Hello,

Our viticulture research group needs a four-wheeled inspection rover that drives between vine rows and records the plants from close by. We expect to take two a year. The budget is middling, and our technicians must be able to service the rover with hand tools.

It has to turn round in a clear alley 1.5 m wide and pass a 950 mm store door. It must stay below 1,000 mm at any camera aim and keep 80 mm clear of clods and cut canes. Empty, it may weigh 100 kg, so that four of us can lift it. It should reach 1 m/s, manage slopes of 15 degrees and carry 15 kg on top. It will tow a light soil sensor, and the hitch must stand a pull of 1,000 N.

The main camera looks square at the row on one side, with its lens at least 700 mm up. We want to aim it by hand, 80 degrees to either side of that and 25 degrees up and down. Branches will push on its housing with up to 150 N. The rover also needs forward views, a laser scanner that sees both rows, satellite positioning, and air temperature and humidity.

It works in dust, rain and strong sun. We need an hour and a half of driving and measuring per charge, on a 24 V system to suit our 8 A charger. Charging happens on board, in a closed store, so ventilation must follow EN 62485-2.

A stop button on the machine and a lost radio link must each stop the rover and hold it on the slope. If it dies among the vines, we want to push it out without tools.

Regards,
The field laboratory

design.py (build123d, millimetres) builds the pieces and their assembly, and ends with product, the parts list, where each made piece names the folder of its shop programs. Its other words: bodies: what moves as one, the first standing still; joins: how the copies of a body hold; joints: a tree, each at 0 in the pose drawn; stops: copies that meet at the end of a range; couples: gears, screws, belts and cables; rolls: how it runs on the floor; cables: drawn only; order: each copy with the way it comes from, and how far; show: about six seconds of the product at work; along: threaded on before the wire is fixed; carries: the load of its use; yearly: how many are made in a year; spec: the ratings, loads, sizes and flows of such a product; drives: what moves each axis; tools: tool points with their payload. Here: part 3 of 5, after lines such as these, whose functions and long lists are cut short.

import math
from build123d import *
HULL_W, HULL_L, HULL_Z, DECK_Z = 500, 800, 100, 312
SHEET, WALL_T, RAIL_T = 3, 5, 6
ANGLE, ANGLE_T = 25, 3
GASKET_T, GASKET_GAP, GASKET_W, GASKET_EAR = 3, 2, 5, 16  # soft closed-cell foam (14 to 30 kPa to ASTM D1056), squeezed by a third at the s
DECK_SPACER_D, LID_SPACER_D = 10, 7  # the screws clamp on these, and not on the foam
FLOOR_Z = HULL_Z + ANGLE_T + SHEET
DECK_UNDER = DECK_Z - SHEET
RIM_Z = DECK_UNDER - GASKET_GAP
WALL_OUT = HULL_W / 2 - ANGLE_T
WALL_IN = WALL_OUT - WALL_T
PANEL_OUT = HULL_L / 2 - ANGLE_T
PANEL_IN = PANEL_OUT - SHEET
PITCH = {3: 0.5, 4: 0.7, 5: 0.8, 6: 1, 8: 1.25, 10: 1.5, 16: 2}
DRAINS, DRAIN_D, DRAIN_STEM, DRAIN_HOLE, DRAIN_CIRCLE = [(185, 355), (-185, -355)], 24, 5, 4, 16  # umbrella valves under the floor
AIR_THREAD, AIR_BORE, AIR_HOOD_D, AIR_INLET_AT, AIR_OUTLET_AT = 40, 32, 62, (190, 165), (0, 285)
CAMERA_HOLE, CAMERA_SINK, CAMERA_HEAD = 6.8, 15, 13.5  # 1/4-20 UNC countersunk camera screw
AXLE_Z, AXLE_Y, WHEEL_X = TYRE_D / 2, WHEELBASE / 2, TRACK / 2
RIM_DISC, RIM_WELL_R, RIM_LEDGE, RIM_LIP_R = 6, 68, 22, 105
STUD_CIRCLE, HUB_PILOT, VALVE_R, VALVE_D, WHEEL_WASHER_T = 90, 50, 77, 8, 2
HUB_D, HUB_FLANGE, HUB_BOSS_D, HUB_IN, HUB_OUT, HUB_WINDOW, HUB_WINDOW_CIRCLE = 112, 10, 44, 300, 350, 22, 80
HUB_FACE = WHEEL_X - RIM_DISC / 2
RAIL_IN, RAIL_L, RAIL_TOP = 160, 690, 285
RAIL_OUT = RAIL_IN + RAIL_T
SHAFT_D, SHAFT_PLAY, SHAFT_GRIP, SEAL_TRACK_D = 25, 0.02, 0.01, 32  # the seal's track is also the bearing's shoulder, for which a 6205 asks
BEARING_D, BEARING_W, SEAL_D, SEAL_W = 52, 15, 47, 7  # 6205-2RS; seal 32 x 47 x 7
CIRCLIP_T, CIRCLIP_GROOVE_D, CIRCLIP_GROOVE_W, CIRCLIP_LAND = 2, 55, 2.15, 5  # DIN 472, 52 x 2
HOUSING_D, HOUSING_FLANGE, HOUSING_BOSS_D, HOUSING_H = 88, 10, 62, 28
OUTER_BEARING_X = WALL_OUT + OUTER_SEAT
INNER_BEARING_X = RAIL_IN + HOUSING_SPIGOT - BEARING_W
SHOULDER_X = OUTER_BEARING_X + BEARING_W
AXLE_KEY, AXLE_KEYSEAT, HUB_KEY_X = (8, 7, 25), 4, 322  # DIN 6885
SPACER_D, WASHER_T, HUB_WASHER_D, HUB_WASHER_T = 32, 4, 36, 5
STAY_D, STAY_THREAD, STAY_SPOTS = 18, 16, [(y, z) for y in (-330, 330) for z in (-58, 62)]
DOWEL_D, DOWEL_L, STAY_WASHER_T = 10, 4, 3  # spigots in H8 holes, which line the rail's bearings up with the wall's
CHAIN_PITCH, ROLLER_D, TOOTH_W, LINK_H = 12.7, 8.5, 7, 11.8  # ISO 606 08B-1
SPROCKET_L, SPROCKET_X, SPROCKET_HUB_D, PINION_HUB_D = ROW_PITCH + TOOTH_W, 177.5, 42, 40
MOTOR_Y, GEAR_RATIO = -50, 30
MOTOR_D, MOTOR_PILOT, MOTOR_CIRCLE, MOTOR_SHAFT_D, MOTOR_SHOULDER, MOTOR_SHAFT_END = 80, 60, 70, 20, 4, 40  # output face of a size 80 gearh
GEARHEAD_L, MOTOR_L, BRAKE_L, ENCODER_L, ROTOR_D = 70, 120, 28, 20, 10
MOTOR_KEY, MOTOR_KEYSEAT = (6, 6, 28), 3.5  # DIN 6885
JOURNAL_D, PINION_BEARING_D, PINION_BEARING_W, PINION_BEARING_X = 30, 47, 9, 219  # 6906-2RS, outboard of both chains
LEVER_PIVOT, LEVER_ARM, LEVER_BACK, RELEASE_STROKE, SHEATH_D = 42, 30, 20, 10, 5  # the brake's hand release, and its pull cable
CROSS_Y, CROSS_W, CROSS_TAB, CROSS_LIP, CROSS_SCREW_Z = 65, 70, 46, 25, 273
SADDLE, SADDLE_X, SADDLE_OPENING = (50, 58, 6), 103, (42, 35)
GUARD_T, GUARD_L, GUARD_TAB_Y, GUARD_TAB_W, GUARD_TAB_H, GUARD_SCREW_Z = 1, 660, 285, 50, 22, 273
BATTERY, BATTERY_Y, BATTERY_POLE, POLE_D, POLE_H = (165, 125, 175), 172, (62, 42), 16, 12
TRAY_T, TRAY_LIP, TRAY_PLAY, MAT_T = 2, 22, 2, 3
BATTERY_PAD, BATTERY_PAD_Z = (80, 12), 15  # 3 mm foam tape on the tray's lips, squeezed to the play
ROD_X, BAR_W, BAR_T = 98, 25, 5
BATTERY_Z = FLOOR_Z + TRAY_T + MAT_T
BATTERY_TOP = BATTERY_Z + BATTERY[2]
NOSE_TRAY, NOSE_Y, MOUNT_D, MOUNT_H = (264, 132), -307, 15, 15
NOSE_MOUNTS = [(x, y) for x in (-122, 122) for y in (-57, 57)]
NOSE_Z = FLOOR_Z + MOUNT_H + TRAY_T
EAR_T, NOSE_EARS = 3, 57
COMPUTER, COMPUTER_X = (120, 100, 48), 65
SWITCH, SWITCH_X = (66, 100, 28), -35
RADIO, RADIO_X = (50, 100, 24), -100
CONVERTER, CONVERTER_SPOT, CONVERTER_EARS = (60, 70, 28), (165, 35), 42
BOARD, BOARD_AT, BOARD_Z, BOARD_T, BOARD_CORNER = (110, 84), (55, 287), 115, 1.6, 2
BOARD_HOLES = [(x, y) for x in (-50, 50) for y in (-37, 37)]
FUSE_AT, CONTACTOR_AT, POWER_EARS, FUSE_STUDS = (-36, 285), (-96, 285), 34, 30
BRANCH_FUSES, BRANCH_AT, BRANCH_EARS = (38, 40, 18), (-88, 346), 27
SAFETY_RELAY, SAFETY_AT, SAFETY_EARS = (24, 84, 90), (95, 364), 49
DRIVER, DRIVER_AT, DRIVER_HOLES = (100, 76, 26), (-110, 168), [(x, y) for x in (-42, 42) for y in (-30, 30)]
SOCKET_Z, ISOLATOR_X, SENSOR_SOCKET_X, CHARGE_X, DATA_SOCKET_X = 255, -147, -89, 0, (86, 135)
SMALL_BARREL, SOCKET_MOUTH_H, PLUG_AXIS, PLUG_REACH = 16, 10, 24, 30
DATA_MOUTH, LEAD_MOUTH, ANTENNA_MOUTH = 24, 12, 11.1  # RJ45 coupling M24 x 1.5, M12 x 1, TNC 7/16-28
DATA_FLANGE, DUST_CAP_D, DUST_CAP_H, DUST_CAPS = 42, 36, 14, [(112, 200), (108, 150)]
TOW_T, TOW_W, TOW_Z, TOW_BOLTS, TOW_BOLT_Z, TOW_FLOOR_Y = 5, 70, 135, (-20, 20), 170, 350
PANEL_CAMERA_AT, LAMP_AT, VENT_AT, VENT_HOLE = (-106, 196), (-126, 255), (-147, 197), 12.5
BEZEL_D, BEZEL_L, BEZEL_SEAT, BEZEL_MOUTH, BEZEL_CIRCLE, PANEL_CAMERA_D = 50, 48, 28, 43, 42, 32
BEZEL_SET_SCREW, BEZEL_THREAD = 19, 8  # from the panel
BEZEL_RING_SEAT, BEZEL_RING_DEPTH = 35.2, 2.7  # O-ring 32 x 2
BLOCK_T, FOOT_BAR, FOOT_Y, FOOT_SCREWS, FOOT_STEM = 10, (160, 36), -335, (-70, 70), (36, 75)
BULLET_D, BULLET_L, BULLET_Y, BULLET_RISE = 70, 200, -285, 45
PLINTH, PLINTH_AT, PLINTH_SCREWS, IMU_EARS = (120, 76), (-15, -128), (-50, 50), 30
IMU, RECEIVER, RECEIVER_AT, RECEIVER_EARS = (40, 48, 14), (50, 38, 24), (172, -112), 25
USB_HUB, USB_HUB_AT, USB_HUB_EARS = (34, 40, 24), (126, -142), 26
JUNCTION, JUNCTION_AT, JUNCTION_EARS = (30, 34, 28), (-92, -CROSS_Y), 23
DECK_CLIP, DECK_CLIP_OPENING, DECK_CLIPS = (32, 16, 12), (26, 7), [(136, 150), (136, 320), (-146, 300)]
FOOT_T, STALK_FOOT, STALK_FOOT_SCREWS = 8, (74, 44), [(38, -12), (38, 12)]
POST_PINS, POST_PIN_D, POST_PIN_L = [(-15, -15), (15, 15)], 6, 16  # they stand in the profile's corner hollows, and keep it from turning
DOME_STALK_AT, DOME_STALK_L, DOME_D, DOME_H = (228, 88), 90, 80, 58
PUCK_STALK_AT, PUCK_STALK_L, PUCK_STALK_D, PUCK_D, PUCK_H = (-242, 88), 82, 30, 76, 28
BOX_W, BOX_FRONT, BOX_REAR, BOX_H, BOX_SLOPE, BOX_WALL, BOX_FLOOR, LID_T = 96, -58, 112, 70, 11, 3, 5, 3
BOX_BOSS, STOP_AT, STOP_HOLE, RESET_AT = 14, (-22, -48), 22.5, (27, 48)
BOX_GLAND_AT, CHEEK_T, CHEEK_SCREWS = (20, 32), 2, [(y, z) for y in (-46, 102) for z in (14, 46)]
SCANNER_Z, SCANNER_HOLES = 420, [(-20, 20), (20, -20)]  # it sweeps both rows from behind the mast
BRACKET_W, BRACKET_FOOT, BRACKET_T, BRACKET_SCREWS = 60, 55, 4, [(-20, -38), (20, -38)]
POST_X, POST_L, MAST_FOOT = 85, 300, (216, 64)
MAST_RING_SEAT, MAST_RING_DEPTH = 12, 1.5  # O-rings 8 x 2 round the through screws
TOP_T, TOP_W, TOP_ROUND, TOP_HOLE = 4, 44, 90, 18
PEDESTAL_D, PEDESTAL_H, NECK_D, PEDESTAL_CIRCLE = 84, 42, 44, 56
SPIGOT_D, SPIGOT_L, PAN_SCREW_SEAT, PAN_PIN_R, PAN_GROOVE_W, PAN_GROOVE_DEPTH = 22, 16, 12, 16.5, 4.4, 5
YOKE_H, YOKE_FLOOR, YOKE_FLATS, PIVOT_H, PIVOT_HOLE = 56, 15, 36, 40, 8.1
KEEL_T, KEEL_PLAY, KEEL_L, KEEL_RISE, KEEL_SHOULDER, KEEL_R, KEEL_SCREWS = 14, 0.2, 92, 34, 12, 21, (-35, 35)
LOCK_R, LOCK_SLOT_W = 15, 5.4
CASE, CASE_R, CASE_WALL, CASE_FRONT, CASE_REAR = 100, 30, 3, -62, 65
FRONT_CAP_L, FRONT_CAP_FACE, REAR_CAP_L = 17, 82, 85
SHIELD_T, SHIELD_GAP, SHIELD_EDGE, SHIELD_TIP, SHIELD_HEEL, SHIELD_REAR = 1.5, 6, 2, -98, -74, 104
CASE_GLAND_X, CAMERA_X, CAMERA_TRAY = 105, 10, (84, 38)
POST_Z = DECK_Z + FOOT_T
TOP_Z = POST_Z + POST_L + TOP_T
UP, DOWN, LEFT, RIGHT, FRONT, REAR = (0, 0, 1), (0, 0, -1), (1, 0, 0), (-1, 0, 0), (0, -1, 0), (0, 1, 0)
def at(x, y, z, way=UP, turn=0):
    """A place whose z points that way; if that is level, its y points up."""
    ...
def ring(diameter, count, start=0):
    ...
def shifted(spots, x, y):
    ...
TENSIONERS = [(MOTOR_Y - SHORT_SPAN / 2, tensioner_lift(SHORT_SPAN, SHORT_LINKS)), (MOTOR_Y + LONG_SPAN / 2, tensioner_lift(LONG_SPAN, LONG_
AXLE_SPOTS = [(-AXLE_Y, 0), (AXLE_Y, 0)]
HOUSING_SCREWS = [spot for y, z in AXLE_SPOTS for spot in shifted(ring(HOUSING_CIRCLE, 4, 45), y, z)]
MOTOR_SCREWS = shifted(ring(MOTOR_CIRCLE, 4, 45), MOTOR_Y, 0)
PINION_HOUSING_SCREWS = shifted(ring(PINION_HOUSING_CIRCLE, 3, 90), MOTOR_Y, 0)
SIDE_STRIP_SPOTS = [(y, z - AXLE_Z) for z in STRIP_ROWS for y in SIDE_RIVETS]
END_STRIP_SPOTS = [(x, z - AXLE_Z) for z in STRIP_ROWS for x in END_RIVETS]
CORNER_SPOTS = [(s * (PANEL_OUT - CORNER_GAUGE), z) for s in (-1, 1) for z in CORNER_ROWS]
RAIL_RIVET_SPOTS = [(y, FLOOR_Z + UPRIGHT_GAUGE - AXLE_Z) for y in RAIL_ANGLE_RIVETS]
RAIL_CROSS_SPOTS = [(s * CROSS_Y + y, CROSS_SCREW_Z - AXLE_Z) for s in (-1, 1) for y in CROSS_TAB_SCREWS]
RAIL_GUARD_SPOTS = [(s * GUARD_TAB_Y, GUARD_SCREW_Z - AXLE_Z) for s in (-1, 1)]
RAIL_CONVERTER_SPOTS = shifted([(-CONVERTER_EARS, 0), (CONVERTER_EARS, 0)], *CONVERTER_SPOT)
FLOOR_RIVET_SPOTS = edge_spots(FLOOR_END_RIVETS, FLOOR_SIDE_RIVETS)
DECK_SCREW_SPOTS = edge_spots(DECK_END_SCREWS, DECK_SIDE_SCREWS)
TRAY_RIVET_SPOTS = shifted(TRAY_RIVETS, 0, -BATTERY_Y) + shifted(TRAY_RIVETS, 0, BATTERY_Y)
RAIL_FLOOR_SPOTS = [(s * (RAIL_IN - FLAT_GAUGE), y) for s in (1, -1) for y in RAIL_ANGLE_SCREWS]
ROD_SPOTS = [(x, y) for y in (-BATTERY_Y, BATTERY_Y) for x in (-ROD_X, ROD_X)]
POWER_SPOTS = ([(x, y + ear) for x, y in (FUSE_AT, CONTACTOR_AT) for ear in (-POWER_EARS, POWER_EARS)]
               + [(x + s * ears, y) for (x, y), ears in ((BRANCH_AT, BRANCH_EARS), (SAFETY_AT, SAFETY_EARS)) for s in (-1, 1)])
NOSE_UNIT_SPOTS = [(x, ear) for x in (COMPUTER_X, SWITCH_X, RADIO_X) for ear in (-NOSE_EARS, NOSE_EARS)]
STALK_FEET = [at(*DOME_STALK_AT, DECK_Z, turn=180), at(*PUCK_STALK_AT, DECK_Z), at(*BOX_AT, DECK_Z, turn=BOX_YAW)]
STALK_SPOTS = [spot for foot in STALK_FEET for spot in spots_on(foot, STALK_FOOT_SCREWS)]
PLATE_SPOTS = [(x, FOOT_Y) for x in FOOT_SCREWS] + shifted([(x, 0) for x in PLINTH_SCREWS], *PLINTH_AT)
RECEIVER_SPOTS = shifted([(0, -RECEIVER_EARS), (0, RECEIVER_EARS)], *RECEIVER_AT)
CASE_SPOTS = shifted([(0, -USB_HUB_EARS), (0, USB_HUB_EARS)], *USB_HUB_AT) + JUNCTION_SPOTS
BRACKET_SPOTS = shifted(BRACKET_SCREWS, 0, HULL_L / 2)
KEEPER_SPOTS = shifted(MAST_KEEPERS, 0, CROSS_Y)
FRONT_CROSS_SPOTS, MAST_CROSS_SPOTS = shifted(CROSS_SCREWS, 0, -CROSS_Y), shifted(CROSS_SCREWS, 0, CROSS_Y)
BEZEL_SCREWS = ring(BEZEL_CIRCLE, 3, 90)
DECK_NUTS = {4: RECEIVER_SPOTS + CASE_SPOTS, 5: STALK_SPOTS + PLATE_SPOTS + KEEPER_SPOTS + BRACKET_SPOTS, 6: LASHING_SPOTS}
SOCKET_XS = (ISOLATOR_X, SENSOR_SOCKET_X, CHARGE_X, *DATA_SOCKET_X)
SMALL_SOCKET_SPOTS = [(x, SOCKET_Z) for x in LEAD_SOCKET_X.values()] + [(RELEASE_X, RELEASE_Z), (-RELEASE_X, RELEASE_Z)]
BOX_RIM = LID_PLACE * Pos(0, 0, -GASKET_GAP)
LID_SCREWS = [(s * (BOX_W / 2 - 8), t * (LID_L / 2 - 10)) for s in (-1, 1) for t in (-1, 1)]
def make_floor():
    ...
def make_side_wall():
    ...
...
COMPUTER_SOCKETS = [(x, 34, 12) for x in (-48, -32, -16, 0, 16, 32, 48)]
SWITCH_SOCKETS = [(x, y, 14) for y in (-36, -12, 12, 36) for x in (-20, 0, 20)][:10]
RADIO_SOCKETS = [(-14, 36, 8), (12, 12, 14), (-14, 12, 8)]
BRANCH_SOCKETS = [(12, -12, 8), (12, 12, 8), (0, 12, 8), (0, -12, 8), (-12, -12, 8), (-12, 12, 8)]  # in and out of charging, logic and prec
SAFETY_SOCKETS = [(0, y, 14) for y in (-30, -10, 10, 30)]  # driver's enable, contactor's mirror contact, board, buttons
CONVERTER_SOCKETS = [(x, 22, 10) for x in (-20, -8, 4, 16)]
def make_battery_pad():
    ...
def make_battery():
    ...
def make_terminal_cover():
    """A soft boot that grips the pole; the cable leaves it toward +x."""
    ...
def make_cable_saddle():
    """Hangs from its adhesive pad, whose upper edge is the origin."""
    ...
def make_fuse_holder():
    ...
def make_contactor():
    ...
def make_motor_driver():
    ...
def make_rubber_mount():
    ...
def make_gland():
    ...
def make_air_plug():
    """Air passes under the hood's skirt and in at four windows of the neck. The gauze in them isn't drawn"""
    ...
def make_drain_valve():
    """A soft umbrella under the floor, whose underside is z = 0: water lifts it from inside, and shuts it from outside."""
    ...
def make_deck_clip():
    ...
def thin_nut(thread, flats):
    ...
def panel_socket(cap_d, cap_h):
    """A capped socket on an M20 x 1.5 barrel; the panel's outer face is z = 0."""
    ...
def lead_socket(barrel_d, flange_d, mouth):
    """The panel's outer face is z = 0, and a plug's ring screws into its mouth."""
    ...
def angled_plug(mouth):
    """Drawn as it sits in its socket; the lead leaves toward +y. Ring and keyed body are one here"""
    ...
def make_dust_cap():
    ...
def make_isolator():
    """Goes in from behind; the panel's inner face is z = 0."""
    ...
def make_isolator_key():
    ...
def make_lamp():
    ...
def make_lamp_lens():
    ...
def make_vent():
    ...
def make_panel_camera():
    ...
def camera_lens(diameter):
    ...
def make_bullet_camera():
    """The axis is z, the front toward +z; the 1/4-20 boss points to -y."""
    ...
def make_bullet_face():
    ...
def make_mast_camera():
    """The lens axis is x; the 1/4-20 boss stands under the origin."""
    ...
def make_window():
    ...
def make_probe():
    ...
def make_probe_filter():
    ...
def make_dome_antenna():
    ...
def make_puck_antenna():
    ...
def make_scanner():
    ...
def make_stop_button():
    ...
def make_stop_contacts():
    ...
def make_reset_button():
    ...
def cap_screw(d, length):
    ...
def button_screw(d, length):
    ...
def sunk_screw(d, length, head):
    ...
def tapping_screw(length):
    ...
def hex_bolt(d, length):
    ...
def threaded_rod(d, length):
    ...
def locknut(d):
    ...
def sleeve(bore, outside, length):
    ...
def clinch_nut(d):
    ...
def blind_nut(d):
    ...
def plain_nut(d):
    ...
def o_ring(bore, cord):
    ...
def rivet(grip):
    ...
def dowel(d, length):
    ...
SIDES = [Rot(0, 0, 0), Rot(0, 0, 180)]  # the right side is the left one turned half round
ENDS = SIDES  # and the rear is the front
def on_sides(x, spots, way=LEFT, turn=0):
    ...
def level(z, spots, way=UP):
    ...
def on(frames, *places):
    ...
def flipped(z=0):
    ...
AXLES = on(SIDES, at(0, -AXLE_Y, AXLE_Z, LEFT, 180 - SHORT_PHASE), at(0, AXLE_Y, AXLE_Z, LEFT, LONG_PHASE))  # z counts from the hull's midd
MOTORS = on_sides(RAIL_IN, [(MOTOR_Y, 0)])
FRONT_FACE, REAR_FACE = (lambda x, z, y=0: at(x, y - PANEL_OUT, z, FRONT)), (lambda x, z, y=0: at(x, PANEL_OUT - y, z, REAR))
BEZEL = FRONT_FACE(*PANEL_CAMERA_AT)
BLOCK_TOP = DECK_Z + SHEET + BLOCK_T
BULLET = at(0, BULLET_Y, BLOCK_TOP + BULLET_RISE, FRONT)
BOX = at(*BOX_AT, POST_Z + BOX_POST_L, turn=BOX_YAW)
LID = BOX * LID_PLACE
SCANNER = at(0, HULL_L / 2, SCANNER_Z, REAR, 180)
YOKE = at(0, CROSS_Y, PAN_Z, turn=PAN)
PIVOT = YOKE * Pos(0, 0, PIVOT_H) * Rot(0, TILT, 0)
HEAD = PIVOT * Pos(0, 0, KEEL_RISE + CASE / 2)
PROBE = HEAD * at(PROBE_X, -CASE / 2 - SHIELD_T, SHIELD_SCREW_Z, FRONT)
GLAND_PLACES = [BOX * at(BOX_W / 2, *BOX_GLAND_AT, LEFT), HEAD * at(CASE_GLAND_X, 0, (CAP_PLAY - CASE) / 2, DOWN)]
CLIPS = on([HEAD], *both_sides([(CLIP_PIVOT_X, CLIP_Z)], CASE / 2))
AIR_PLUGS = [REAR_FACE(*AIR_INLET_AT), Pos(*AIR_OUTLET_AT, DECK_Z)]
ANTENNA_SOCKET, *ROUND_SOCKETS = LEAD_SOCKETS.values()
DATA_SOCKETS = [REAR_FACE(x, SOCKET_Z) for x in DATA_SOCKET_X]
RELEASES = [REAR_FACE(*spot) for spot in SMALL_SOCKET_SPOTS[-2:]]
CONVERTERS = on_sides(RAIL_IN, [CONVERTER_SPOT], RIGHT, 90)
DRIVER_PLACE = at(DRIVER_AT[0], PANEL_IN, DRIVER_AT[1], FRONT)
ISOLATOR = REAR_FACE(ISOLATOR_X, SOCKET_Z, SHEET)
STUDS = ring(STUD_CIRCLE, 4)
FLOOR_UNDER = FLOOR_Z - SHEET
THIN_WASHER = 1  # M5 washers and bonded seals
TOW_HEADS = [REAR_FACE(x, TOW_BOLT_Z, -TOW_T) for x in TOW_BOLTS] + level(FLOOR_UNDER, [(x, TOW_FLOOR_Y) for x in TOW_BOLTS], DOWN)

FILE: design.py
MOUNT_HEADS = level(FLOOR_UNDER, shifted(NOSE_MOUNTS, 0, NOSE_Y), DOWN)
DRIVER_HEADS = [REAR_FACE(x, z) for x, z in shifted(DRIVER_HOLES, *DRIVER_AT)]
STAY_HEADS = on_sides(WALL_OUT, STAY_SPOTS) + on_sides(RAIL_IN, STAY_SPOTS, RIGHT)
ON_SEAL = Pos(0, 0, THIN_WASHER)

PLACES = {
    "Floor": [Pos(0, 0, FLOOR_UNDER)],
    "Side wall": on_sides(WALL_IN, [(0, 0)]),
    "Front panel": [at(0, -PANEL_OUT, AXLE_Z, REAR)],
    "Rear panel": [at(0, PANEL_OUT, AXLE_Z, FRONT)],
    "Corner seal": [at(*spot, FLOOR_Z, turn=90 * k) for k, spot in enumerate((x * (WALL_IN - 2 * SHEET), y * (PANEL_IN - SHEET)) for x, y in ((1, 1), (-1, 1), (-1, -1), (1, -1)))],
    "Drain valve": level(FLOOR_UNDER, DRAINS),
    "Bottom end angle": on(ENDS, Pos(0, -HULL_L / 2, HULL_Z)),
    "Bottom side angle": on(SIDES, at(HULL_W / 2, 0, HULL_Z, turn=90)),
    "Top end angle": on(ENDS, at(0, -HULL_L / 2, RIM_Z, DOWN, 180)),
    "Top side angle": on(SIDES, at(HULL_W / 2, 0, RIM_Z, DOWN, 90)),
    "End rivet": on(ENDS, *[at(x, -HULL_L / 2, AXLE_Z + z, FRONT) for x, z in END_STRIP_SPOTS]),
    "Side rivet": on_sides(HULL_W / 2, SIDE_STRIP_SPOTS) + on_sides(WALL_OUT, CORNER_SPOTS),
    "Floor rivet": level(HULL_Z, FLOOR_RIVET_SPOTS, DOWN),
    "Tray rivet": level(FLOOR_Z + TRAY_T, TRAY_RIVET_SPOTS),
    "Rail rivet": on_sides(RAIL_IN - ANGLE_T, RAIL_RIVET_SPOTS, RIGHT),
    "Clinch nut M4": level(FLOOR_UNDER, POWER_SPOTS, DOWN) + level(NOSE_Z - TRAY_T, shifted(NOSE_UNIT_SPOTS, 0, NOSE_Y), DOWN),
    "Clinch nut M5": level(FLOOR_UNDER, RAIL_FLOOR_SPOTS, DOWN),
    "Clinch nut M6": level(FLOOR_UNDER, ROD_SPOTS, DOWN) + level(DECK_UNDER - SHEET, FRONT_CROSS_SPOTS + MAST_CROSS_SPOTS, DOWN),
    "Blind nut M4": level(DECK_UNDER, DECK_NUTS[4], DOWN) + [PROBE * flipped(-SHIELD_T - CASE_WALL)] + on(on([HEAD], *both_sides(SHIELD_SPOTS, CASE_BORE / 2)), flipped()),
    "Blind nut M5": level(RIM_Z - ANGLE_T, DECK_SCREW_SPOTS, DOWN) + level(DECK_UNDER, DECK_NUTS[5], DOWN),
    "Blind nut M6": level(DECK_UNDER, DECK_NUTS[6], DOWN),
    "Inner rail": on_sides(RAIL_IN, [(0, 0)]),
    "Rail angle": on(SIDES, at(RAIL_IN, 0, FLOOR_Z, turn=90)),
    "Rail angle washer": level(FLOOR_Z + ANGLE_T, RAIL_FLOOR_SPOTS),
    "Rail angle screw": level(FLOOR_Z + ANGLE_T + THIN_WASHER, RAIL_FLOOR_SPOTS),
    "Rail stay": on_sides(RAIL_OUT, STAY_SPOTS),
    "Stay washer": STAY_HEADS,
    "Stay screw": on(STAY_HEADS, Pos(0, 0, STAY_WASHER_T)),
    "Crossmember": level(DECK_UNDER, [(0, -CROSS_Y), (0, CROSS_Y)], DOWN),
    "Crossmember screw": on_sides(RAIL_IN - SHEET, RAIL_CROSS_SPOTS, RIGHT),
    "Cable saddle": on(ENDS, *[at(x, -CROSS_Y - CROSS_W / 2, DECK_UNDER - 2 * SHEET, FRONT) for x in (-SADDLE_X, SADDLE_X)]),
    "Chain guard": on(SIDES, at(RAIL_IN, 0, RAIL_TOP + 2 * GUARD_T, DOWN)),
    "Guard screw": on_sides(RAIL_IN - GUARD_T, RAIL_GUARD_SPOTS, RIGHT),
    "Tow eye": [at(0, PANEL_OUT, TOW_Z, turn=90)],
    "Tow backing": [at(0, PANEL_IN, FLOOR_Z, turn=-90)],
    "Tow seal": TOW_HEADS,
    "Tow bolt": on(TOW_HEADS, ON_SEAL),
    "Tow nut": [at(x, PANEL_IN - TOW_T, TOW_BOLT_Z, FRONT) for x in TOW_BOLTS] + level(FLOOR_Z + TOW_T, [(x, TOW_FLOOR_Y) for x in TOW_BOLTS]),
    "Bearing housing": on_sides(WALL_OUT, AXLE_SPOTS),
    "Inner housing": on_sides(RAIL_IN, AXLE_SPOTS, RIGHT),
    # those of the four outer housings, then those of the four inner ones
    "Housing screw": on_sides(WALL_IN, HOUSING_SCREWS, RIGHT) + on_sides(RAIL_OUT, HOUSING_SCREWS),
    "Bearing inner ring": on_sides(OUTER_BEARING_X, AXLE_SPOTS) + on_sides(INNER_BEARING_X, AXLE_SPOTS),
    "Bearing outer ring": on_sides(OUTER_BEARING_X, AXLE_SPOTS) + on_sides(INNER_BEARING_X, AXLE_SPOTS),
    "Circlip": on_sides(OUTER_BEARING_X - CIRCLIP_T, AXLE_SPOTS),
    "Shaft seal": on_sides(WALL_OUT + HOUSING_H - SEAL_W, AXLE_SPOTS),
    "Axle": on(AXLES, Pos(0, 0, SHOULDER_X)),
    "Sprocket key": on(AXLES, Pos(SHAFT_D / 2 - AXLE_KEYSEAT, 0, SHOULDER_X + AXLE_KEYS[0])),
    "Hub key": on(AXLES, Pos(SHAFT_D / 2 - AXLE_KEYSEAT, 0, HUB_KEY_X)),
    "Inner spacer": on(AXLES, Pos(0, 0, INNER_BEARING_X + BEARING_W)),
    "Outer spacer": on(AXLES, Pos(0, 0, SPROCKET_X + SPROCKET_L)),
    "Wheel sprocket": [axle * place for axle, place in zip(AXLES, 2 * [flipped(SPROCKET_X + SPROCKET_L), Pos(0, 0, SPROCKET_X)])],
    "Axle washer": on(AXLES, flipped(INNER_BEARING_X)),
    "Axle screw": on(AXLES, flipped(INNER_BEARING_X - WASHER_T)),
    "Hub": on(AXLES, Pos(0, 0, HUB_FACE)),
    "Hub washer": on(AXLES, Pos(0, 0, HUB_OUT)),
    "Hub nut": on(AXLES, Pos(0, 0, HUB_OUT + HUB_WASHER_T)),
    "Wheel stud": on(AXLES, *level(HUB_FACE - HUB_FLANGE, STUDS, DOWN)),
    "Wheel washer": on(AXLES, *level(HUB_FACE + RIM_DISC, STUDS)),
    "Wheel nut": on(AXLES, *level(HUB_FACE + RIM_DISC + WHEEL_WASHER_T, STUDS)),
    "Rim": on(AXLES, Pos(0, 0, WHEEL_X)),
    "Tyre valve": on(AXLES, Pos(VALVE_R, 0, WHEEL_X + RIM_LEDGE)),
    "Tyre": [at(*(axle * Pos(0, 0, WHEEL_X)).position, LEFT) for axle in AXLES],
    "Gearhead": MOTORS, "Gearhead output": MOTORS, "Motor stator": MOTORS, "Motor rotor": MOTORS, "Gearhead sun": MOTORS,
    "Brake": MOTORS, "Brake disc": MOTORS, "Encoder": MOTORS, "Encoder disc": MOTORS,
    "Brake lever": on(MOTORS, Pos(0, LEVER_PIVOT, LEVER_Z)),
    "Release sleeve": RELEASES, "Release knob": RELEASES,
    "Flange screw": on(MOTORS, *level(-GEARHEAD_L - 8, FLANGE_SCREWS, DOWN)),
    "Brake screw": on(MOTORS, *level(BRAKE_START, BRAKE_SCREWS, DOWN)),
    "Encoder screw": on(MOTORS, *level(BRAKE_START - EAR_T, ENCODER_SCREWS, DOWN)),
    "Motor screw": on_sides(RAIL_OUT, MOTOR_SCREWS),
    "Drive sprocket": on(MOTORS, Pos(0, 0, PINION_START)),
    "Pinion key": on(MOTORS, Pos(MOTOR_SHAFT_D / 2 - MOTOR_KEYSEAT, 0, MOTOR_KEY_Z)),
    "Pinion inner ring": on_sides(PINION_BEARING_X, [(MOTOR_Y, 0)]),
    "Pinion outer ring": on_sides(PINION_BEARING_X, [(MOTOR_Y, 0)]),
    "Pinion washer": on_sides(PINION_BEARING_X + PINION_BEARING_W, [(MOTOR_Y, 0)]),
    "Pinion screw": on_sides(PINION_BEARING_X + PINION_BEARING_W + WASHER_T, [(MOTOR_Y, 0)]),
    "Pinion housing": on_sides(WALL_IN, [(MOTOR_Y, 0)], RIGHT),
    "Pinion housing screw": on_sides(WALL_OUT, PINION_HOUSING_SCREWS),
    "Short chain": on_sides(SPROCKET_X + SPROCKET_L - TOOTH_W / 2, [(MOTOR_Y, 0)], RIGHT),
    "Long chain": on_sides(SPROCKET_X + TOOTH_W / 2, [(MOTOR_Y, 0)]),
    "Tensioner post": on_sides(RAIL_OUT, TENSIONERS),
    "Tensioner sleeve": on_sides(RAIL_OUT + 0.25, TENSIONERS),
    "Tensioner washer": on_sides(RAIL_IN, TENSIONERS, RIGHT),
    "Tensioner screw": on_sides(RAIL_IN - 1.6, TENSIONERS, RIGHT),
    "Battery tray": on(ENDS, Pos(0, -BATTERY_Y, FLOOR_Z)),
    "Battery mat": on(ENDS, Pos(0, -BATTERY_Y, FLOOR_Z + TRAY_T)),
    "Battery pad": on([Pos(0, y, FLOOR_Z + BATTERY_PAD_Z) for y in (-BATTERY_Y, BATTERY_Y)],
                      *[at(x * BATTERY[0] / 2, y * BATTERY[1] / 2, 0, (x, y, 0)) for x, y, _ in (LEFT, RIGHT, FRONT, REAR)]),
    "Battery": on(ENDS, at(0, -BATTERY_Y, BATTERY_Z, turn=180)),
    "Battery bar": on(ENDS, Pos(0, -BATTERY_Y, BATTERY_TOP)),
    "Battery rod": level(FLOOR_UNDER + 196, ROD_SPOTS),
    "Rod nut": level(FLOOR_Z, ROD_SPOTS),
    "Terminal cover": [at(s * BATTERY_POLE[0], t * (BATTERY_Y + BATTERY_POLE[1]), BATTERY_TOP + POLE_H, turn=lead) for s, t, lead in ((-1, 1, 90), (1, 1, 0), (1, -1, 0), (-1, -1, 180))],
    "Battery nut": level(BATTERY_TOP + BAR_T, ROD_SPOTS),
    "Electronics tray": [Pos(0, NOSE_Y, NOSE_Z - TRAY_T)],
    "Rubber mount": level(FLOOR_Z, shifted(NOSE_MOUNTS, 0, NOSE_Y)),
    "Screw seal": MOUNT_HEADS + DRIVER_HEADS,
    "Mount screw": on(MOUNT_HEADS, ON_SEAL) + level(NOSE_Z, shifted(NOSE_MOUNTS, 0, NOSE_Y)),
    "Computer": [Pos(COMPUTER_X, NOSE_Y, NOSE_Z)],
    "Network switch": [Pos(SWITCH_X, NOSE_Y, NOSE_Z)],
    "Radio": [Pos(RADIO_X, NOSE_Y, NOSE_Z)],
    "Converter 12 V": CONVERTERS[:1],
    "Converter 5 V": CONVERTERS[1:],
    "Fuse holder": [Pos(*FUSE_AT, FLOOR_Z)],
    "Branch fuse block": [at(*BRANCH_AT, FLOOR_Z, turn=90)],
    "Contactor": [Pos(*CONTACTOR_AT, FLOOR_Z)],
    "Safety relay": [at(*SAFETY_AT, FLOOR_Z, turn=-90)],
    "Unit screw": level(FLOOR_Z + EAR_T, POWER_SPOTS) + level(NOSE_Z + EAR_T, shifted(NOSE_UNIT_SPOTS, 0, NOSE_Y))
    + on_sides(RAIL_IN - EAR_T, RAIL_CONVERTER_SPOTS, RIGHT) + level(BLOCK_TOP + EAR_T, shifted([(-IMU_EARS, 0), (IMU_EARS, 0)], *PLINTH_AT)),
    "Motor driver": [DRIVER_PLACE],
    "Driver screw": on(DRIVER_HEADS, ON_SEAL),
    "Control board": [Pos(*BOARD_AT, BOARD_Z)],
    "Board standoff": level(FLOOR_UNDER, shifted(BOARD_HOLES, *BOARD_AT)),
    "Board screw": level(BOARD_Z + BOARD_T, shifted(BOARD_HOLES, *BOARD_AT)),
    "Isolator": [ISOLATOR],
    "Isolator key": [ISOLATOR * Pos(0, 0, 4)],
    "Sensor socket": [REAR_FACE(SENSOR_SOCKET_X, SOCKET_Z)],
    "Charge socket": [REAR_FACE(CHARGE_X, SOCKET_Z)],
    "Data socket": DATA_SOCKETS, "Data plug": DATA_SOCKETS,
    "Dust cap": [REAR_FACE(x, z, -DUST_CAP_H - 1) * flipped() for x, z in DUST_CAPS],
    "Lead socket": ROUND_SOCKETS, "Lead plug": ROUND_SOCKETS,
    "Antenna socket": [ANTENNA_SOCKET], "Antenna plug": [ANTENNA_SOCKET],
    "Socket nut": [at(x, PANEL_IN, z, FRONT) for x, z in SMALL_SOCKET_SPOTS] + [LID * Pos(*RESET_AT) * flipped()],
    "Air plug": AIR_PLUGS,
    "Air plug nut": on(AIR_PLUGS, flipped(-SHEET)),
    "Lamp": [FRONT_FACE(*LAMP_AT)],
    "Lamp lens": [FRONT_FACE(*LAMP_AT, -3)],

    "Panel nut": [REAR_FACE(ISOLATOR_X, SOCKET_Z)] + [at(x, PANEL_IN, SOCKET_Z, FRONT) for x in SOCKET_XS[1:]] + [FRONT_FACE(*LAMP_AT) * flipped(-SHEET)],
    "Vent": [FRONT_FACE(*VENT_AT)],
    "Vent nut": [FRONT_FACE(*VENT_AT) * flipped(-SHEET)],
    "Camera bezel": [BEZEL],
    "Bezel ring": [BEZEL * Pos(0, 0, BEZEL_RING_DEPTH / 2)],
    "Bezel screw": on([BEZEL], *level(-SHEET, BEZEL_SCREWS, DOWN)),
    "Bezel set screw": [BEZEL * at(0, -PANEL_CAMERA_D / 2 - 8, BEZEL_SET_SCREW, FRONT)],
    "Panel camera": [BEZEL],
    "Panel lens": [BEZEL * Pos(0, 0, 35)],
    "Deck gasket": [Pos(0, 0, RIM_Z)],
    "Deck spacer": level(DECK_UNDER, DECK_SCREW_SPOTS, DOWN),
    "Deck": [Pos(0, 0, DECK_UNDER)],
    "Deck screw": level(DECK_Z, DECK_SCREW_SPOTS[2:]),
    "Plate screw": level(DECK_Z + SHEET, DECK_SCREW_SPOTS[:2]),
    "Bonded seal": level(DECK_Z, FRONT_CROSS_SPOTS) + level(POST_Z, MAST_CROSS_SPOTS),
    "Cross screw": level(DECK_Z + THIN_WASHER, FRONT_CROSS_SPOTS),
    "Deck clip": level(DECK_Z, DECK_CLIPS),
    "Gland": GLAND_PLACES,
    "Gland nut": on(GLAND_PLACES, flipped(-SHEET)),
    "Sensor plate": [Pos(0, 0, DECK_Z)],
    "Camera foot": [Pos(0, FOOT_Y, DECK_Z + SHEET)],
    "Sensor plinth": [Pos(*PLINTH_AT, DECK_Z + SHEET)],
    "Block screw": level(BLOCK_TOP, PLATE_SPOTS),
    "Deck camera": [BULLET],
    "Deck camera face": [BULLET * Pos(0, 0, BULLET_L / 2 - 6)],
    "Deck camera lens": [BULLET * Pos(0, 0, BULLET_L / 2 - 4)],
    "Camera screw": on([at(0, BULLET_Y, DECK_Z + SHEET, DOWN), HEAD * at(CAMERA_X, 0, -CASE_BORE / 2, DOWN)], Pos(0, 0, (CAMERA_HEAD - CAMERA_SINK) / 2)),
    "Inertial unit": [at(*PLINTH_AT, BLOCK_TOP, turn=90)],
    "Satellite receiver": [Pos(*RECEIVER_AT, DECK_Z)],
    "Receiver screw": level(DECK_Z + EAR_T, RECEIVER_SPOTS),
    "USB hub": [Pos(*USB_HUB_AT, DECK_Z)],
    "Camera junction": [at(*JUNCTION_AT, DECK_Z, turn=90)],
    "Case screw": level(DECK_Z + EAR_T, CASE_SPOTS),
    "Stalk foot": STALK_FEET,
    "Stalk foot screw": level(POST_Z, STALK_SPOTS),
    "Post pin": on(STALK_FEET[::2], *level(0, POST_PINS)),
    "Post screw": on(STALK_FEET, flipped()) + level(DECK_Z, [(-POST_X, CROSS_Y), (POST_X, CROSS_Y)], DOWN),
    "Dome stalk": [Pos(*DOME_STALK_AT, POST_Z)],
    "Dome antenna": [Pos(*DOME_STALK_AT, POST_Z + DOME_STALK_L)],
    "Puck stalk": [Pos(*PUCK_STALK_AT, POST_Z)],
    "Puck antenna": [Pos(*PUCK_STALK_AT, POST_Z + PUCK_STALK_L)],
    "Box post": [STALK_FEET[2] * Pos(0, 0, FOOT_T)],
    "Switch box": [BOX],
    "Box washer": [BOX * Pos(0, 0, BOX_FLOOR)],
    "Top screw": [BOX * Pos(0, 0, BOX_FLOOR + 2)] + level(TOP_Z, [(-POST_X, CROSS_Y), (POST_X, CROSS_Y)]),
    "Box gasket": [BOX * BOX_RIM],
    "Lid spacer": on([BOX * BOX_RIM], *level(0, LID_SCREWS)),
    "Box lid": [LID],
    "Stop button": [LID * Pos(*STOP_AT, LID_T)],
    "Stop contacts": [LID * Pos(*STOP_AT)],
    "Reset button": [LID * Pos(*RESET_AT, LID_T)],
    "Box cheek": [BOX * at(-BOX_W / 2, 0, 0, RIGHT)],
    "Box screw": on([LID], *level(LID_T, LID_SCREWS)) + on([BOX], *[at(-BOX_W / 2 - CHEEK_T, y, z, RIGHT) for y, z in CHEEK_SCREWS]),
    "Scanner bracket": [Pos(0, HULL_L / 2, DECK_Z)],
    "Bracket screw": level(DECK_Z + BRACKET_T, BRACKET_SPOTS),
    "Laser scanner": [SCANNER],
    "Scanner screw": on([SCANNER], *level(-BRACKET_T, SCANNER_HOLES, DOWN)),
    "Mast foot": [Pos(0, CROSS_Y, DECK_Z)],
    "Mast ring": level(DECK_Z + MAST_RING_DEPTH / 2, MAST_CROSS_SPOTS),
    "Mast foot screw": level(POST_Z + THIN_WASHER, MAST_CROSS_SPOTS),
    "Mast keeper screw": level(POST_Z, KEEPER_SPOTS),
    "Mast post": level(POST_Z, [(-POST_X, CROSS_Y), (POST_X, CROSS_Y)]),
    "Mast top": [Pos(0, CROSS_Y, TOP_Z - TOP_T)],
    "Pedestal": [Pos(0, CROSS_Y, TOP_Z)],
    "Pedestal screw": level(TOP_Z - TOP_T, shifted(ring(PEDESTAL_CIRCLE, 3, 90), 0, CROSS_Y), DOWN),
    "Pan yoke": [YOKE],
    "Pan spring washer": [YOKE * flipped(PAN_SCREW_SEAT - PEDESTAL_H)],
    "Pan screw": [YOKE * flipped(PAN_SCREW_SEAT - PEDESTAL_H - 2)],
    "Pan stop pin": [YOKE * Pos(PAN_PIN_R, 0, -4)],
    "Pivot bolt": [YOKE * at(0, -YOKE_FLATS / 2, PIVOT_H, FRONT)],
    "Pivot nut": [YOKE * at(0, YOKE_FLATS / 2, PIVOT_H, REAR)],
    "Tilt keel": [PIVOT * at(0, KEEL_T / 2, 0, FRONT)],
    "Tilt lock washer": [PIVOT * at(0, -YOKE_FLATS / 2, -LOCK_R, FRONT)],
    "Tilt lock screw": [PIVOT * at(0, -YOKE_FLATS / 2 - THIN_WASHER, -LOCK_R, FRONT)],
    "Keel screw": on([PIVOT], *level(KEEL_RISE - KEEL_SHOULDER, [(x, 0) for x in KEEL_SCREWS], DOWN)),
    "Housing tube": [HEAD], "Front cap": [HEAD], "Rear cap": [HEAD], "Cap ring": [HEAD],
    "Window": [HEAD * at(CASE_FRONT - FRONT_CAP_L + 2.6, 0, 0, LEFT)],
    "Camera tray": [HEAD * Pos(0, 0, -CASE_BORE / 2)],
    "Mast camera": [HEAD * Pos(CAMERA_X, 0, 0)],
    "Sunshield": [HEAD * flipped(SHIELD_TOP)],
    "Shield screw": on([HEAD], *both_sides(SHIELD_SPOTS, CASE / 2 + SHIELD_T)),
    "Clip base": CLIPS, "Cap clip": CLIPS,
    "Air probe": [PROBE],
    "Probe filter": [PROBE * Pos(0, 0, 10)],
}


def placed(name, piece):
    return [place * piece for place in PLACES[name]]


if __name__ == "__main__":
    assembly = Compound(children=[
        *placed("Floor", make_floor()),  # Floor
        *placed("Side wall", make_side_wall()),  # Side wall
        *placed("Front panel", make_front_panel()),  # Front panel
        *placed("Rear panel", make_rear_panel()),  # Rear panel
        *placed("Corner seal", make_corner_seal()),  # Corner seal
        *placed("Drain valve", make_drain_valve()),  # Drain valve
        *placed("Bottom end angle", make_bottom_end_angle()),  # Bottom end angle
        *placed("Bottom side angle", make_bottom_side_angle()),  # Bottom side angle
        *placed("Top end angle", make_top_end_angle()),  # Top end angle
        *placed("Top side angle", make_top_side_angle()),  # Top side angle
        *placed("End rivet", rivet(6)),  # End rivet
        *placed("Side rivet", rivet(8)),  # Side rivet
        *placed("Floor rivet", rivet(6)),  # Floor rivet
        *placed("Tray rivet", rivet(5)),  # Tray rivet
        *placed("Rail rivet", rivet(9)),  # Rail rivet
        *placed("Clinch nut M4", clinch_nut(4)),  # Clinch nut M4
        *placed("Clinch nut M5", clinch_nut(5)),  # Clinch nut M5
        *placed("Clinch nut M6", clinch_nut(6)),  # Clinch nut M6
        *placed("Blind nut M4", blind_nut(4)),  # Blind nut M4
        *placed("Blind nut M5", blind_nut(5)),  # Blind nut M5
        *placed("Blind nut M6", blind_nut(6)),  # Blind nut M6
        *placed("Inner rail", make_inner_rail()),  # Inner rail
        *placed("Rail angle", make_rail_angle()),  # Rail angle
        *placed("Rail angle washer", sleeve(5.3, 10, THIN_WASHER)),  # Rail angle washer
        *placed("Rail angle screw", cap_screw(5, 10)),  # Rail angle screw
        *placed("Rail stay", make_rail_stay()),  # Rail stay
        *placed("Stay washer", sleeve(6.4, 17, STAY_WASHER_T)),  # Stay washer
        *placed("Stay screw", button_screw(6, 16)),  # Stay screw
        *placed("Crossmember", make_crossmember()),  # Crossmember
        *placed("Crossmember screw", cap_screw(5, 10)),  # Crossmember screw
        *placed("Cable saddle", make_cable_saddle()),  # Cable saddle
        *placed("Chain guard", make_chain_guard()),  # Chain guard
        *placed("Guard screw", button_screw(4, 8)),  # Guard screw
        *placed("Tow eye", make_tow_eye()),  # Tow eye
        *placed("Tow backing", make_tow_backing()),  # Tow backing
        *placed("Tow seal", sleeve(8, 14, THIN_WASHER)),  # Tow seal
        *placed("Tow bolt", button_screw(8, 25)),  # Tow bolt
        *placed("Tow nut", locknut(8)),  # Tow nut
        *placed("Bearing housing", make_bearing_housing()),  # Bearing housing
        *placed("Inner housing", make_inner_housing()),  # Inner housing
        *placed("Housing screw", button_screw(6, 16)),  # Housing screw
        *placed("Bearing inner ring", bearing_ring(SHAFT_D, 33.6, BEARING_W, 1)),  # Bearing inner ring
        *placed("Bearing outer ring", bearing_ring(BEARING_D, 34.2, BEARING_W, 1)),  # Bearing outer ring
        *placed("Circlip", make_circlip()),  # Circlip
        *placed("Shaft seal", make_shaft_seal()),  # Shaft seal
        *placed("Axle", make_axle()),  # Axle
        *placed("Sprocket key", parallel_key(AXLE_KEY)),  # Sprocket key
        *placed("Hub key", parallel_key(AXLE_KEY)),  # Hub key
        *placed("Inner spacer", make_inner_spacer()),  # Inner spacer
        *placed("Outer spacer", make_outer_spacer()),  # Outer spacer
        *placed("Wheel sprocket", make_wheel_sprocket()),  # Wheel sprocket
        *placed("Axle washer", make_axle_washer()),  # Axle washer
        *placed("Axle screw", cap_screw(10, 25)),  # Axle screw
        *placed("Hub", make_hub()),  # Hub
        *placed("Hub washer", make_hub_washer()),  # Hub washer
        *placed("Hub nut", locknut(16)),  # Hub nut
        *placed("Wheel stud", hex_bolt(10, 35)),  # Wheel stud
        *placed("Wheel washer", sleeve(10.5, 20, WHEEL_WASHER_T)),  # Wheel washer
        *placed("Wheel nut", locknut(10)),  # Wheel nut
        *placed("Rim", make_rim()),  # Rim
        *placed("Tyre valve", make_tyre_valve()),  # Tyre valve
        *placed("Tyre", make_tyre()),  # Tyre
        *placed("Gearhead", make_gearhead()),  # Gearhead
        *placed("Gearhead output", make_gearhead_output()),  # Gearhead output
        *placed("Motor stator", make_motor_stator()),  # Motor stator
        *placed("Motor rotor", make_motor_rotor()),  # Motor rotor
        *placed("Gearhead sun", make_gearhead_sun()),  # Gearhead sun
        *placed("Brake", make_brake()),  # Brake
        *placed("Brake lever", make_brake_lever()),  # Brake lever
        *placed("Release sleeve", make_release_sleeve()),  # Release sleeve
        *placed("Release knob", make_release_knob()),  # Release knob
        *placed("Brake disc", make_brake_disc()),  # Brake disc
        *placed("Encoder", make_encoder()),  # Encoder
        *placed("Encoder disc", make_encoder_disc()),  # Encoder disc
        *placed("Flange screw", cap_screw(5, 16)),  # Flange screw
        *placed("Brake screw", cap_screw(4, 35)),  # Brake screw
        *placed("Encoder screw", button_screw(3, 8)),  # Encoder screw
        *placed("Motor screw", button_screw(6, 16)),  # Motor screw
        *placed("Drive sprocket", make_drive_sprocket()),  # Drive sprocket
        *placed("Pinion key", parallel_key(MOTOR_KEY)),  # Pinion key
        *placed("Pinion inner ring", bearing_ring(JOURNAL_D, 36, PINION_BEARING_W, 0.3)),  # Pinion inner ring
        *placed("Pinion outer ring", bearing_ring(PINION_BEARING_D, 36.6, PINION_BEARING_W, 0.3)),  # Pinion outer ring
        *placed("Pinion washer", make_pinion_washer()),  # Pinion washer
        *placed("Pinion screw", cap_screw(6, 45)),  # Pinion screw
        *placed("Pinion housing", make_pinion_housing()),  # Pinion housing
        *placed("Pinion housing screw", button_screw(5, 12)),  # Pinion housing screw
        *placed("Short chain", make_short_chain()),  # Short chain
        *placed("Long chain", make_long_chain()),  # Long chain
        *placed("Tensioner post", make_tensioner_post()),  # Tensioner post
        *placed("Tensioner sleeve", make_tensioner_sleeve()),  # Tensioner sleeve
        *placed("Tensioner washer", sleeve(8.4, 16, 1.6)),  # Tensioner washer
        *placed("Tensioner screw", cap_screw(8, 25)),  # Tensioner screw
        *placed("Battery tray", make_battery_tray()),  # Battery tray
        *placed("Battery mat", make_battery_mat()),  # Battery mat
        *placed("Battery pad", make_battery_pad()),  # Battery pad
        *placed("Battery", make_battery()),  # Battery
        *placed("Battery bar", make_battery_bar()),  # Battery bar
        *placed("Battery rod", threaded_rod(6, 200)),  # Battery rod
        *placed("Rod nut", plain_nut(6)),  # Rod nut
        *placed("Terminal cover", make_terminal_cover()),  # Terminal cover
        *placed("Battery nut", locknut(6)),  # Battery nut
        *placed("Electronics tray", make_electronics_tray()),  # Electronics tray
        *placed("Rubber mount", make_rubber_mount()),  # Rubber mount
        *placed("Screw seal", sleeve(4, 8, THIN_WASHER)),  # Screw seal
        *placed("Mount screw", button_screw(4, 8)),  # Mount screw
        *placed("Computer", cased_unit(COMPUTER, NOSE_EARS, COMPUTER_SOCKETS, fins=12)),  # Computer
        *placed("Network switch", cased_unit(SWITCH, NOSE_EARS, SWITCH_SOCKETS)),  # Network switch
        *placed("Radio", cased_unit(RADIO, NOSE_EARS, RADIO_SOCKETS)),  # Radio
        *placed("Converter 12 V", cased_unit(CONVERTER, CONVERTER_EARS, CONVERTER_SOCKETS, fins=6)),  # Converter 12 V
        *placed("Converter 5 V", cased_unit(CONVERTER, CONVERTER_EARS, CONVERTER_SOCKETS, fins=6)),  # Converter 5 V
        *placed("Fuse holder", make_fuse_holder()),  # Fuse holder
        *placed("Branch fuse block", cased_unit(BRANCH_FUSES, BRANCH_EARS, BRANCH_SOCKETS)),  # Branch fuse block
        *placed("Contactor", make_contactor()),  # Contactor
        *placed("Safety relay", cased_unit(SAFETY_RELAY, SAFETY_EARS, SAFETY_SOCKETS)),  # Safety relay
        *placed("Unit screw", cap_screw(4, 8)),  # Unit screw
        *placed("Motor driver", make_motor_driver()),  # Motor driver
        *placed("Driver screw", button_screw(4, 10)),  # Driver screw
        *placed("Control board", make_control_board()),  # Control board
        *placed("Board standoff", sleeve(3, 4.2, 12)),  # Board standoff
        *placed("Board screw", cap_screw(3, 6)),  # Board screw
        *placed("Isolator", make_isolator()),  # Isolator
        *placed("Isolator key", make_isolator_key()),  # Isolator key
        *placed("Sensor socket", panel_socket(34, 24)),  # Sensor socket
        *placed("Charge socket", panel_socket(50, 20)),  # Charge socket
        *placed("Data socket", lead_socket(20, DATA_FLANGE, DATA_MOUTH)),  # Data socket
        *placed("Data plug", angled_plug(DATA_MOUTH)),  # Data plug
        *placed("Dust cap", make_dust_cap()),  # Dust cap
        *placed("Lead socket", lead_socket(SMALL_BARREL, 20, LEAD_MOUTH)),  # Lead socket
        *placed("Lead plug", angled_plug(LEAD_MOUTH)),  # Lead plug
        *placed("Antenna socket", lead_socket(SMALL_BARREL, 20, ANTENNA_MOUTH)),  # Antenna socket
        *placed("Antenna plug", angled_plug(ANTENNA_MOUTH)),  # Antenna plug
        *placed("Socket nut", thin_nut(SMALL_BARREL, 20)),  # Socket nut
        *placed("Air plug", make_air_plug()),  # Air plug
        *placed("Air plug nut", thin_nut(AIR_THREAD, AIR_THREAD + 6)),  # Air plug nut
        *placed("Lamp", make_lamp()),  # Lamp
        *placed("Lamp lens", make_lamp_lens()),  # Lamp lens
        *placed("Panel nut", thin_nut(20, 26)),  # Panel nut
        *placed("Vent", make_vent()),  # Vent
        *placed("Vent nut", thin_nut(12, 16)),  # Vent nut
        *placed("Camera bezel", make_camera_bezel()),  # Camera bezel
        *placed("Bezel ring", o_ring(PANEL_CAMERA_D, 2)),  # Bezel ring
        *placed("Bezel screw", button_screw(3, 8)),  # Bezel screw
        *placed("Bezel set screw", threaded_rod(4, 8)),  # Bezel set screw
        *placed("Panel camera", make_panel_camera()),  # Panel camera
        *placed("Panel lens", camera_lens(14)),  # Panel lens
        *placed("Deck gasket", make_deck_gasket()),  # Deck gasket
        *placed("Deck spacer", sleeve(5.3, DECK_SPACER_D, GASKET_GAP)),  # Deck spacer
        *placed("Deck", make_deck()),  # Deck
        *placed("Deck screw", cap_screw(5, 12)),  # Deck screw
        *placed("Plate screw", cap_screw(5, 16)),  # Plate screw
        *placed("Bonded seal", sleeve(6, 11, THIN_WASHER)),  # Bonded seal
        *placed("Cross screw", cap_screw(6, 12)),  # Cross screw
        *placed("Deck clip", make_deck_clip()),  # Deck clip
        *placed("Gland", make_gland()),  # Gland
        *placed("Gland nut", thin_nut(20, 26)),  # Gland nut
        *placed("Sensor plate", make_sensor_plate()),  # Sensor plate
        *placed("Camera foot", make_camera_foot()),  # Camera foot
        *placed("Sensor plinth", make_sensor_plinth()),  # Sensor plinth
        *placed("Block screw", cap_screw(5, 20)),  # Block screw
        *placed("Deck camera", make_bullet_camera()),  # Deck camera
        *placed("Deck camera face", make_bullet_face()),  # Deck camera face
        *placed("Deck camera lens", camera_lens(24)),  # Deck camera lens
        *placed("Camera screw", sunk_screw(6.35, 16, CAMERA_HEAD)),  # Camera screw
        *placed("Inertial unit", cased_unit(IMU, IMU_EARS)),  # Inertial unit
        *placed("Satellite receiver", cased_unit(RECEIVER, RECEIVER_EARS)),  # Satellite receiver
        *placed("Receiver screw", cap_screw(4, 10)),  # Receiver screw
        *placed("USB hub", cased_unit(USB_HUB, USB_HUB_EARS)),  # USB hub
        *placed("Camera junction", cased_unit(JUNCTION, JUNCTION_EARS)),  # Camera junction
        *placed("Case screw", cap_screw(4, 10)),  # Case screw
        *placed("Stalk foot", make_stalk_foot()),  # Stalk foot
        *placed("Stalk foot screw", cap_screw(5, 16)),  # Stalk foot screw
        *placed("Post pin", sleeve(POST_PIN_D - 2.4, POST_PIN_D, POST_PIN_L)),  # Post pin
        *placed("Post screw", sunk_screw(8, 25, 17.9)),  # Post screw
        *placed("Dome stalk", make_dome_stalk()),  # Dome stalk
        *placed("Dome antenna", make_dome_antenna()),  # Dome antenna
        *placed("Puck stalk", make_puck_stalk()),  # Puck stalk
        *placed("Puck antenna", make_puck_antenna()),  # Puck antenna
        *placed("Box post", make_box_post()),  # Box post
        *placed("Switch box", make_switch_box()),  # Switch box
        *placed("Box washer", sleeve(8.4, 24, 2)),  # Box washer
        *placed("Top screw", button_screw(8, 20)),  # Top screw
        *placed("Box gasket", make_box_gasket()),  # Box gasket
        *placed("Lid spacer", sleeve(3.7, LID_SPACER_D, GASKET_GAP)),  # Lid spacer
        *placed("Box lid", make_box_lid()),  # Box lid
        *placed("Stop button", make_stop_button()),  # Stop button
        *placed("Stop contacts", make_stop_contacts()),  # Stop contacts
        *placed("Reset button", make_reset_button()),  # Reset button
        *placed("Box cheek", make_box_cheek()),  # Box cheek
        *placed("Box screw", tapping_screw(13)),  # Box screw
        *placed("Scanner bracket", make_scanner_bracket()),  # Scanner bracket
        *placed("Bracket screw", cap_screw(5, 12)),  # Bracket screw
        *placed("Laser scanner", make_scanner()),  # Laser scanner
        *placed("Scanner screw", button_screw(3, 10)),  # Scanner screw
        *placed("Mast foot", make_mast_foot()),  # Mast foot
        *placed("Mast ring", o_ring(8, 2)),  # Mast ring
        *placed("Mast foot screw", cap_screw(6, 20)),  # Mast foot screw
        *placed("Mast keeper screw", cap_screw(5, 16)),  # Mast keeper screw
        *placed("Mast post", make_mast_post()),  # Mast post
        *placed("Mast top", make_mast_top()),  # Mast top
        *placed("Pedestal", make_pedestal()),  # Pedestal
        *placed("Pedestal screw", cap_screw(5, 12)),  # Pedestal screw
        *placed("Pan yoke", make_pan_yoke()),  # Pan yoke
        *placed("Pan spring washer", sleeve(8.2, 14.8, 2)),  # Pan spring washer
        *placed("Pan screw", cap_screw(8, 30)),  # Pan screw
        *placed("Pan stop pin", dowel(4, 12)),  # Pan stop pin
        *placed("Pivot bolt", button_screw(8, 50)),  # Pivot bolt
        *placed("Pivot nut", locknut(8)),  # Pivot nut
        *placed("Tilt keel", make_tilt_keel()),  # Tilt keel
        *placed("Tilt lock washer", sleeve(5.3, 10, THIN_WASHER)),  # Tilt lock washer
        *placed("Tilt lock screw", cap_screw(5, 20)),  # Tilt lock screw
        *placed("Keel screw", cap_screw(6, 25)),  # Keel screw
        *placed("Housing tube", make_housing_tube()),  # Housing tube
        *placed("Front cap", make_front_cap()),  # Front cap
        *placed("Rear cap", make_rear_cap()),  # Rear cap
        *placed("Cap ring", make_cap_ring()),  # Cap ring
        *placed("Window", make_window()),  # Window
        *placed("Camera tray", make_camera_tray()),  # Camera tray
        *placed("Mast camera", make_mast_camera()),  # Mast camera
        *placed("Sunshield", make_sunshield()),  # Sunshield
        *placed("Shield screw", button_screw(4, 8)),  # Shield screw
        *placed("Clip base", make_clip_base()),  # Clip base
        *placed("Cap clip", make_cap_clip()),  # Cap clip
        *placed("Air probe", make_probe()),  # Air probe
        *placed("Probe filter", make_probe_filter()),  # Probe filter
    ])


# ================================================================ pieces
SHEET_ALLOY, PLATE_ALLOY, PROFILE_ALLOY = "aluminium 5052-H32", "aluminium 6061-T6", "aluminium 6063-T6"
HULL_GREY, DECK_WHITE, CASE_GREY, BLACK, BARE = "#9aabbd paint", "#e6e9ec paint", "#b4bcc4 paint", "#1c1d22 plastic", "aluminium"
MADE = [
    (SHEET_ALLOY, HULL_GREY, ["Floor", "Front panel", "Rear panel"]),
    (PLATE_ALLOY, HULL_GREY, ["Side wall"]),
    (PROFILE_ALLOY, "#aebccb paint", ["Top end angle", "Top side angle", "Bottom end angle", "Bottom side angle"]),
    (SHEET_ALLOY, DECK_WHITE, ["Deck", "Sensor plate"]),
    (SHEET_ALLOY, BARE, ["Crossmember", "Chain guard", "Battery tray", "Electronics tray", "Box cheek", "Scanner bracket"]),
    (PLATE_ALLOY, BARE, ["Inner rail", "Rail stay", "Bearing housing", "Inner housing", "Pinion housing", "Inner spacer", "Outer spacer", "Tensioner post", "Battery bar",
                         "Sensor plinth", "Stalk foot", "Puck stalk", "Mast foot", "Mast top", "Camera tray"]),
    (PROFILE_ALLOY, BARE, ["Rail angle", "Mast post", "Dome stalk", "Box post"]),
    ("aluminium 7075-T6", BARE, ["Hub"]),
    ("alloy steel 42CrMo4", "zinc steel", ["Axle"]),
    ("steel C45", "blackened steel", ["Wheel sprocket", "Drive sprocket"]),
    ("free-cutting steel 11SMnPb30", "zinc steel", ["Axle washer", "Hub washer", "Pinion washer"]),
    ("mild steel S235", "zinc steel", ["Tow eye", "Tow backing"]),
    ("acetal (POM)", "white plastic", ["Tensioner sleeve"]),
    ("foam", "black rubber", ["Deck gasket", "Box gasket"]),
    ("rubber EPDM", "black rubber", ["Battery mat"]),
    ("FR4", "green plastic", ["Control board"]),
    (PLATE_ALLOY, "#7f9cc8 paint", ["Camera bezel"]),
    (PLATE_ALLOY, "#4a5260 paint", ["Camera foot"]),
    (PLATE_ALLOY, "#9a9ca6 paint", ["Pedestal", "Pan yoke", "Tilt keel"]),
    ("PA12", "#2a2e3c plastic", ["Switch box"]),
    (SHEET_ALLOY, "#3a4050 paint", ["Box lid"]),
]
STANDARD = {
    "End rivet": "RIVET 4x6", "Floor rivet": "RIVET 4x6", "Side rivet": "RIVET 4x8", "Tray rivet": "RIVET 4x5", "Rail rivet": "RIVET 4x9",
    "Clinch nut M4": "CLINCH M4", "Clinch nut M5": "CLINCH M5", "Clinch nut M6": "CLINCH M6", "Board standoff": "STANDOFF M3x12",
    "Bearing inner ring": "BEARING 6205", "Bearing outer ring": "BEARING 6205", "Pan stop pin": "ISO2338 4x12", "Battery rod": "ROD M6x200",
    "Board screw": "ISO4762 M3x6", "Unit screw": "ISO4762 M4x8", "Rail angle screw": "ISO4762 M5x10", "Crossmember screw": "ISO4762 M5x10",
    "Deck screw": "ISO4762 M5x12", "Pedestal screw": "ISO4762 M5x12", "Plate screw": "ISO4762 M5x16", "Stalk foot screw": "ISO4762 M5x16",
    "Block screw": "ISO4762 M5x20", "Tilt lock screw": "ISO4762 M5x20", "Cross screw": "ISO4762 M6x12", "Bracket screw": "ISO4762 M5x12",
    "Pinion screw": "ISO4762 M6x45", "Mast foot screw": "ISO4762 M6x20", "Keel screw": "ISO4762 M6x25", "Tensioner screw": "ISO4762 M8x25",
    "Pan screw": "ISO4762 M8x30", "Axle screw": "ISO4762 M10x25", "Bezel screw": "ISO7380 M3x8", "Scanner screw": "ISO7380 M3x10",
    "Flange screw": "ISO4762 M5x16", "Brake screw": "ISO4762 M4x35", "Encoder screw": "ISO7380 M3x8", "Pinion housing screw": "ISO7380 M5x12",
    "Guard screw": "ISO7380 M4x8", "Mount screw": "ISO7380 M4x8", "Driver screw": "ISO7380 M4x10", "Motor screw": "ISO7380 M6x16",
    "Housing screw": "ISO7380 M6x16", "Stay screw": "ISO7380 M6x16", "Top screw": "ISO7380 M8x20", "Tow bolt": "ISO7380 M8x25",
    "Pivot bolt": "ISO7380 M8x50", "Post screw": "ISO10642 M8x25", "Wheel stud": "ISO4017 M10x35", "Bezel set screw": "ISO4026 M4x8",
    "Box screw": "TAPPING 3.5x13", "Shield screw": "ISO7380 M4x8", "Case screw": "ISO4762 M4x10",
    "Wheel washer": "ISO7089 M10", "Battery nut": "ISO7040 M6", "Tow nut": "ISO7040 M8", "Pivot nut": "ISO7040 M8",
    "Wheel nut": "ISO7040 M10", "Hub nut": "ISO7040 M16", "Tensioner washer": "ISO7089 M8", "Rod nut": "ISO4032 M6",
    "Rail angle washer": "ISO7089 M5", "Tilt lock washer": "ISO7089 M5", "Receiver screw": "ISO4762 M4x10", "Mast keeper screw": "ISO4762 M5x16",
    "Bezel ring": "ORING 32x2", "Mast ring": "ORING 8x2",
}


def thread(male, d, start, end, pitch=None):
    return {"male": male, "d": d, "pitch": pitch or PITCH[d], "from": list(start), "to": list(end)}


def tapped(d, spots, z0, z1):
    return [thread(False, d, (x, y, z0), (x, y, z1)) for x, y in spots]


def barrel(d, z0, z1, male=True, pitch=1.5):
    return [thread(male, d, (0, 0, z0), (0, 0, z1), pitch)]


def coupling(d, male):
    return barrel(d, SOCKET_MOUTH_H, 3 if male else 2, male, {DATA_MOUTH: 1.5, LEAD_MOUTH: 1, ANTENNA_MOUTH: 0.9}[d])


def unit(name, finish, material, grams, threads=None):
    return {"bought": name, "finish": finish, "material": material, "grams": grams, **({"threads": threads} if threads else {})}


MOTOR, GEARHEAD = "permanent-magnet DC motor 24 V 350 W, 3000 rpm, 1.1 N m", "planetary gearbox 30:1, size 80"
BRAKE, ENCODER = "spring-applied brake 24 V 11 W, 2 N m, with cable release and release switch", "incremental encoder 5 V, 500 counts"
TYRE = "tubeless quad tyre 16 x 6.5-7 on a one-piece aluminium wheel, 4 x 90"
CAMERA_CASE = "outdoor camera housing 230 x 100 x 100, with window, sunshield and latched rear cap"
RELEASE, PINION_BEARING = "twist-lock pull cable with knob, M16 x 1.5, 10 stroke", "sealed ball bearing 6906-2RS, 30 x 47 x 9"
BULLET_CAMERA, PANEL_CAMERA, LAMP = "bullet network camera, PoE 4 W, IP66", "barrel network camera 32 mm, PoE 3 W, IP67", "panel lamp LED 24 V 0.5 W, M20"
AIR_PROBE, STEEL, STAINLESS = "air temperature and humidity probe, USB 5 V 0.1 W", "steel C45", "stainless steel 304"
STOP = "latching emergency stop button 22 mm with contact block, 2 NC, 24 V 3 A"
CAMERA_PITCH = 1.27  # 1/4-20 UNC
UNITS = {
    "Tyre": unit(TYRE, "#3a3d46 rubber", "rubber NR", 2300),
    "Rim": unit(TYRE, BARE, PLATE_ALLOY, 1020),
    "Tyre valve": unit(TYRE, "black rubber", "rubber EPDM", 6),
    "Gearhead": unit(GEARHEAD, BARE, PLATE_ALLOY, 950, tapped(6, ring(MOTOR_CIRCLE, 4, 45), 0, -14) + tapped(5, FLANGE_SCREWS, -GEARHEAD_L, 12 - GEARHEAD_L)),
    "Gearhead output": unit(GEARHEAD, "steel", STEEL, 550, tapped(6, [(0, 0)], MOTOR_SHAFT_END, MOTOR_SHAFT_END - 16)),
    "Gearhead sun": unit(GEARHEAD, "steel", STEEL, 25),
    "Motor stator": unit(MOTOR, "black paint", STEEL, 1500, tapped(4, BRAKE_SCREWS, MOTOR_START, MOTOR_START + 9)),
    "Motor rotor": unit(MOTOR, "copper", STEEL, 900),
    "Brake": unit(BRAKE, "zinc steel", STEEL, 450, tapped(3, ENCODER_SCREWS, BRAKE_START, BRAKE_START + 7)),
    "Brake disc": unit(BRAKE, "steel", STEEL, 45),
    "Brake lever": unit(BRAKE, "zinc steel", STEEL, 12),
    "Release sleeve": unit(RELEASE, "steel", STAINLESS, 40, barrel(SMALL_BARREL, 0, -12)),
    "Release knob": unit(RELEASE, "#d8b422 plastic", "PA6", 25),
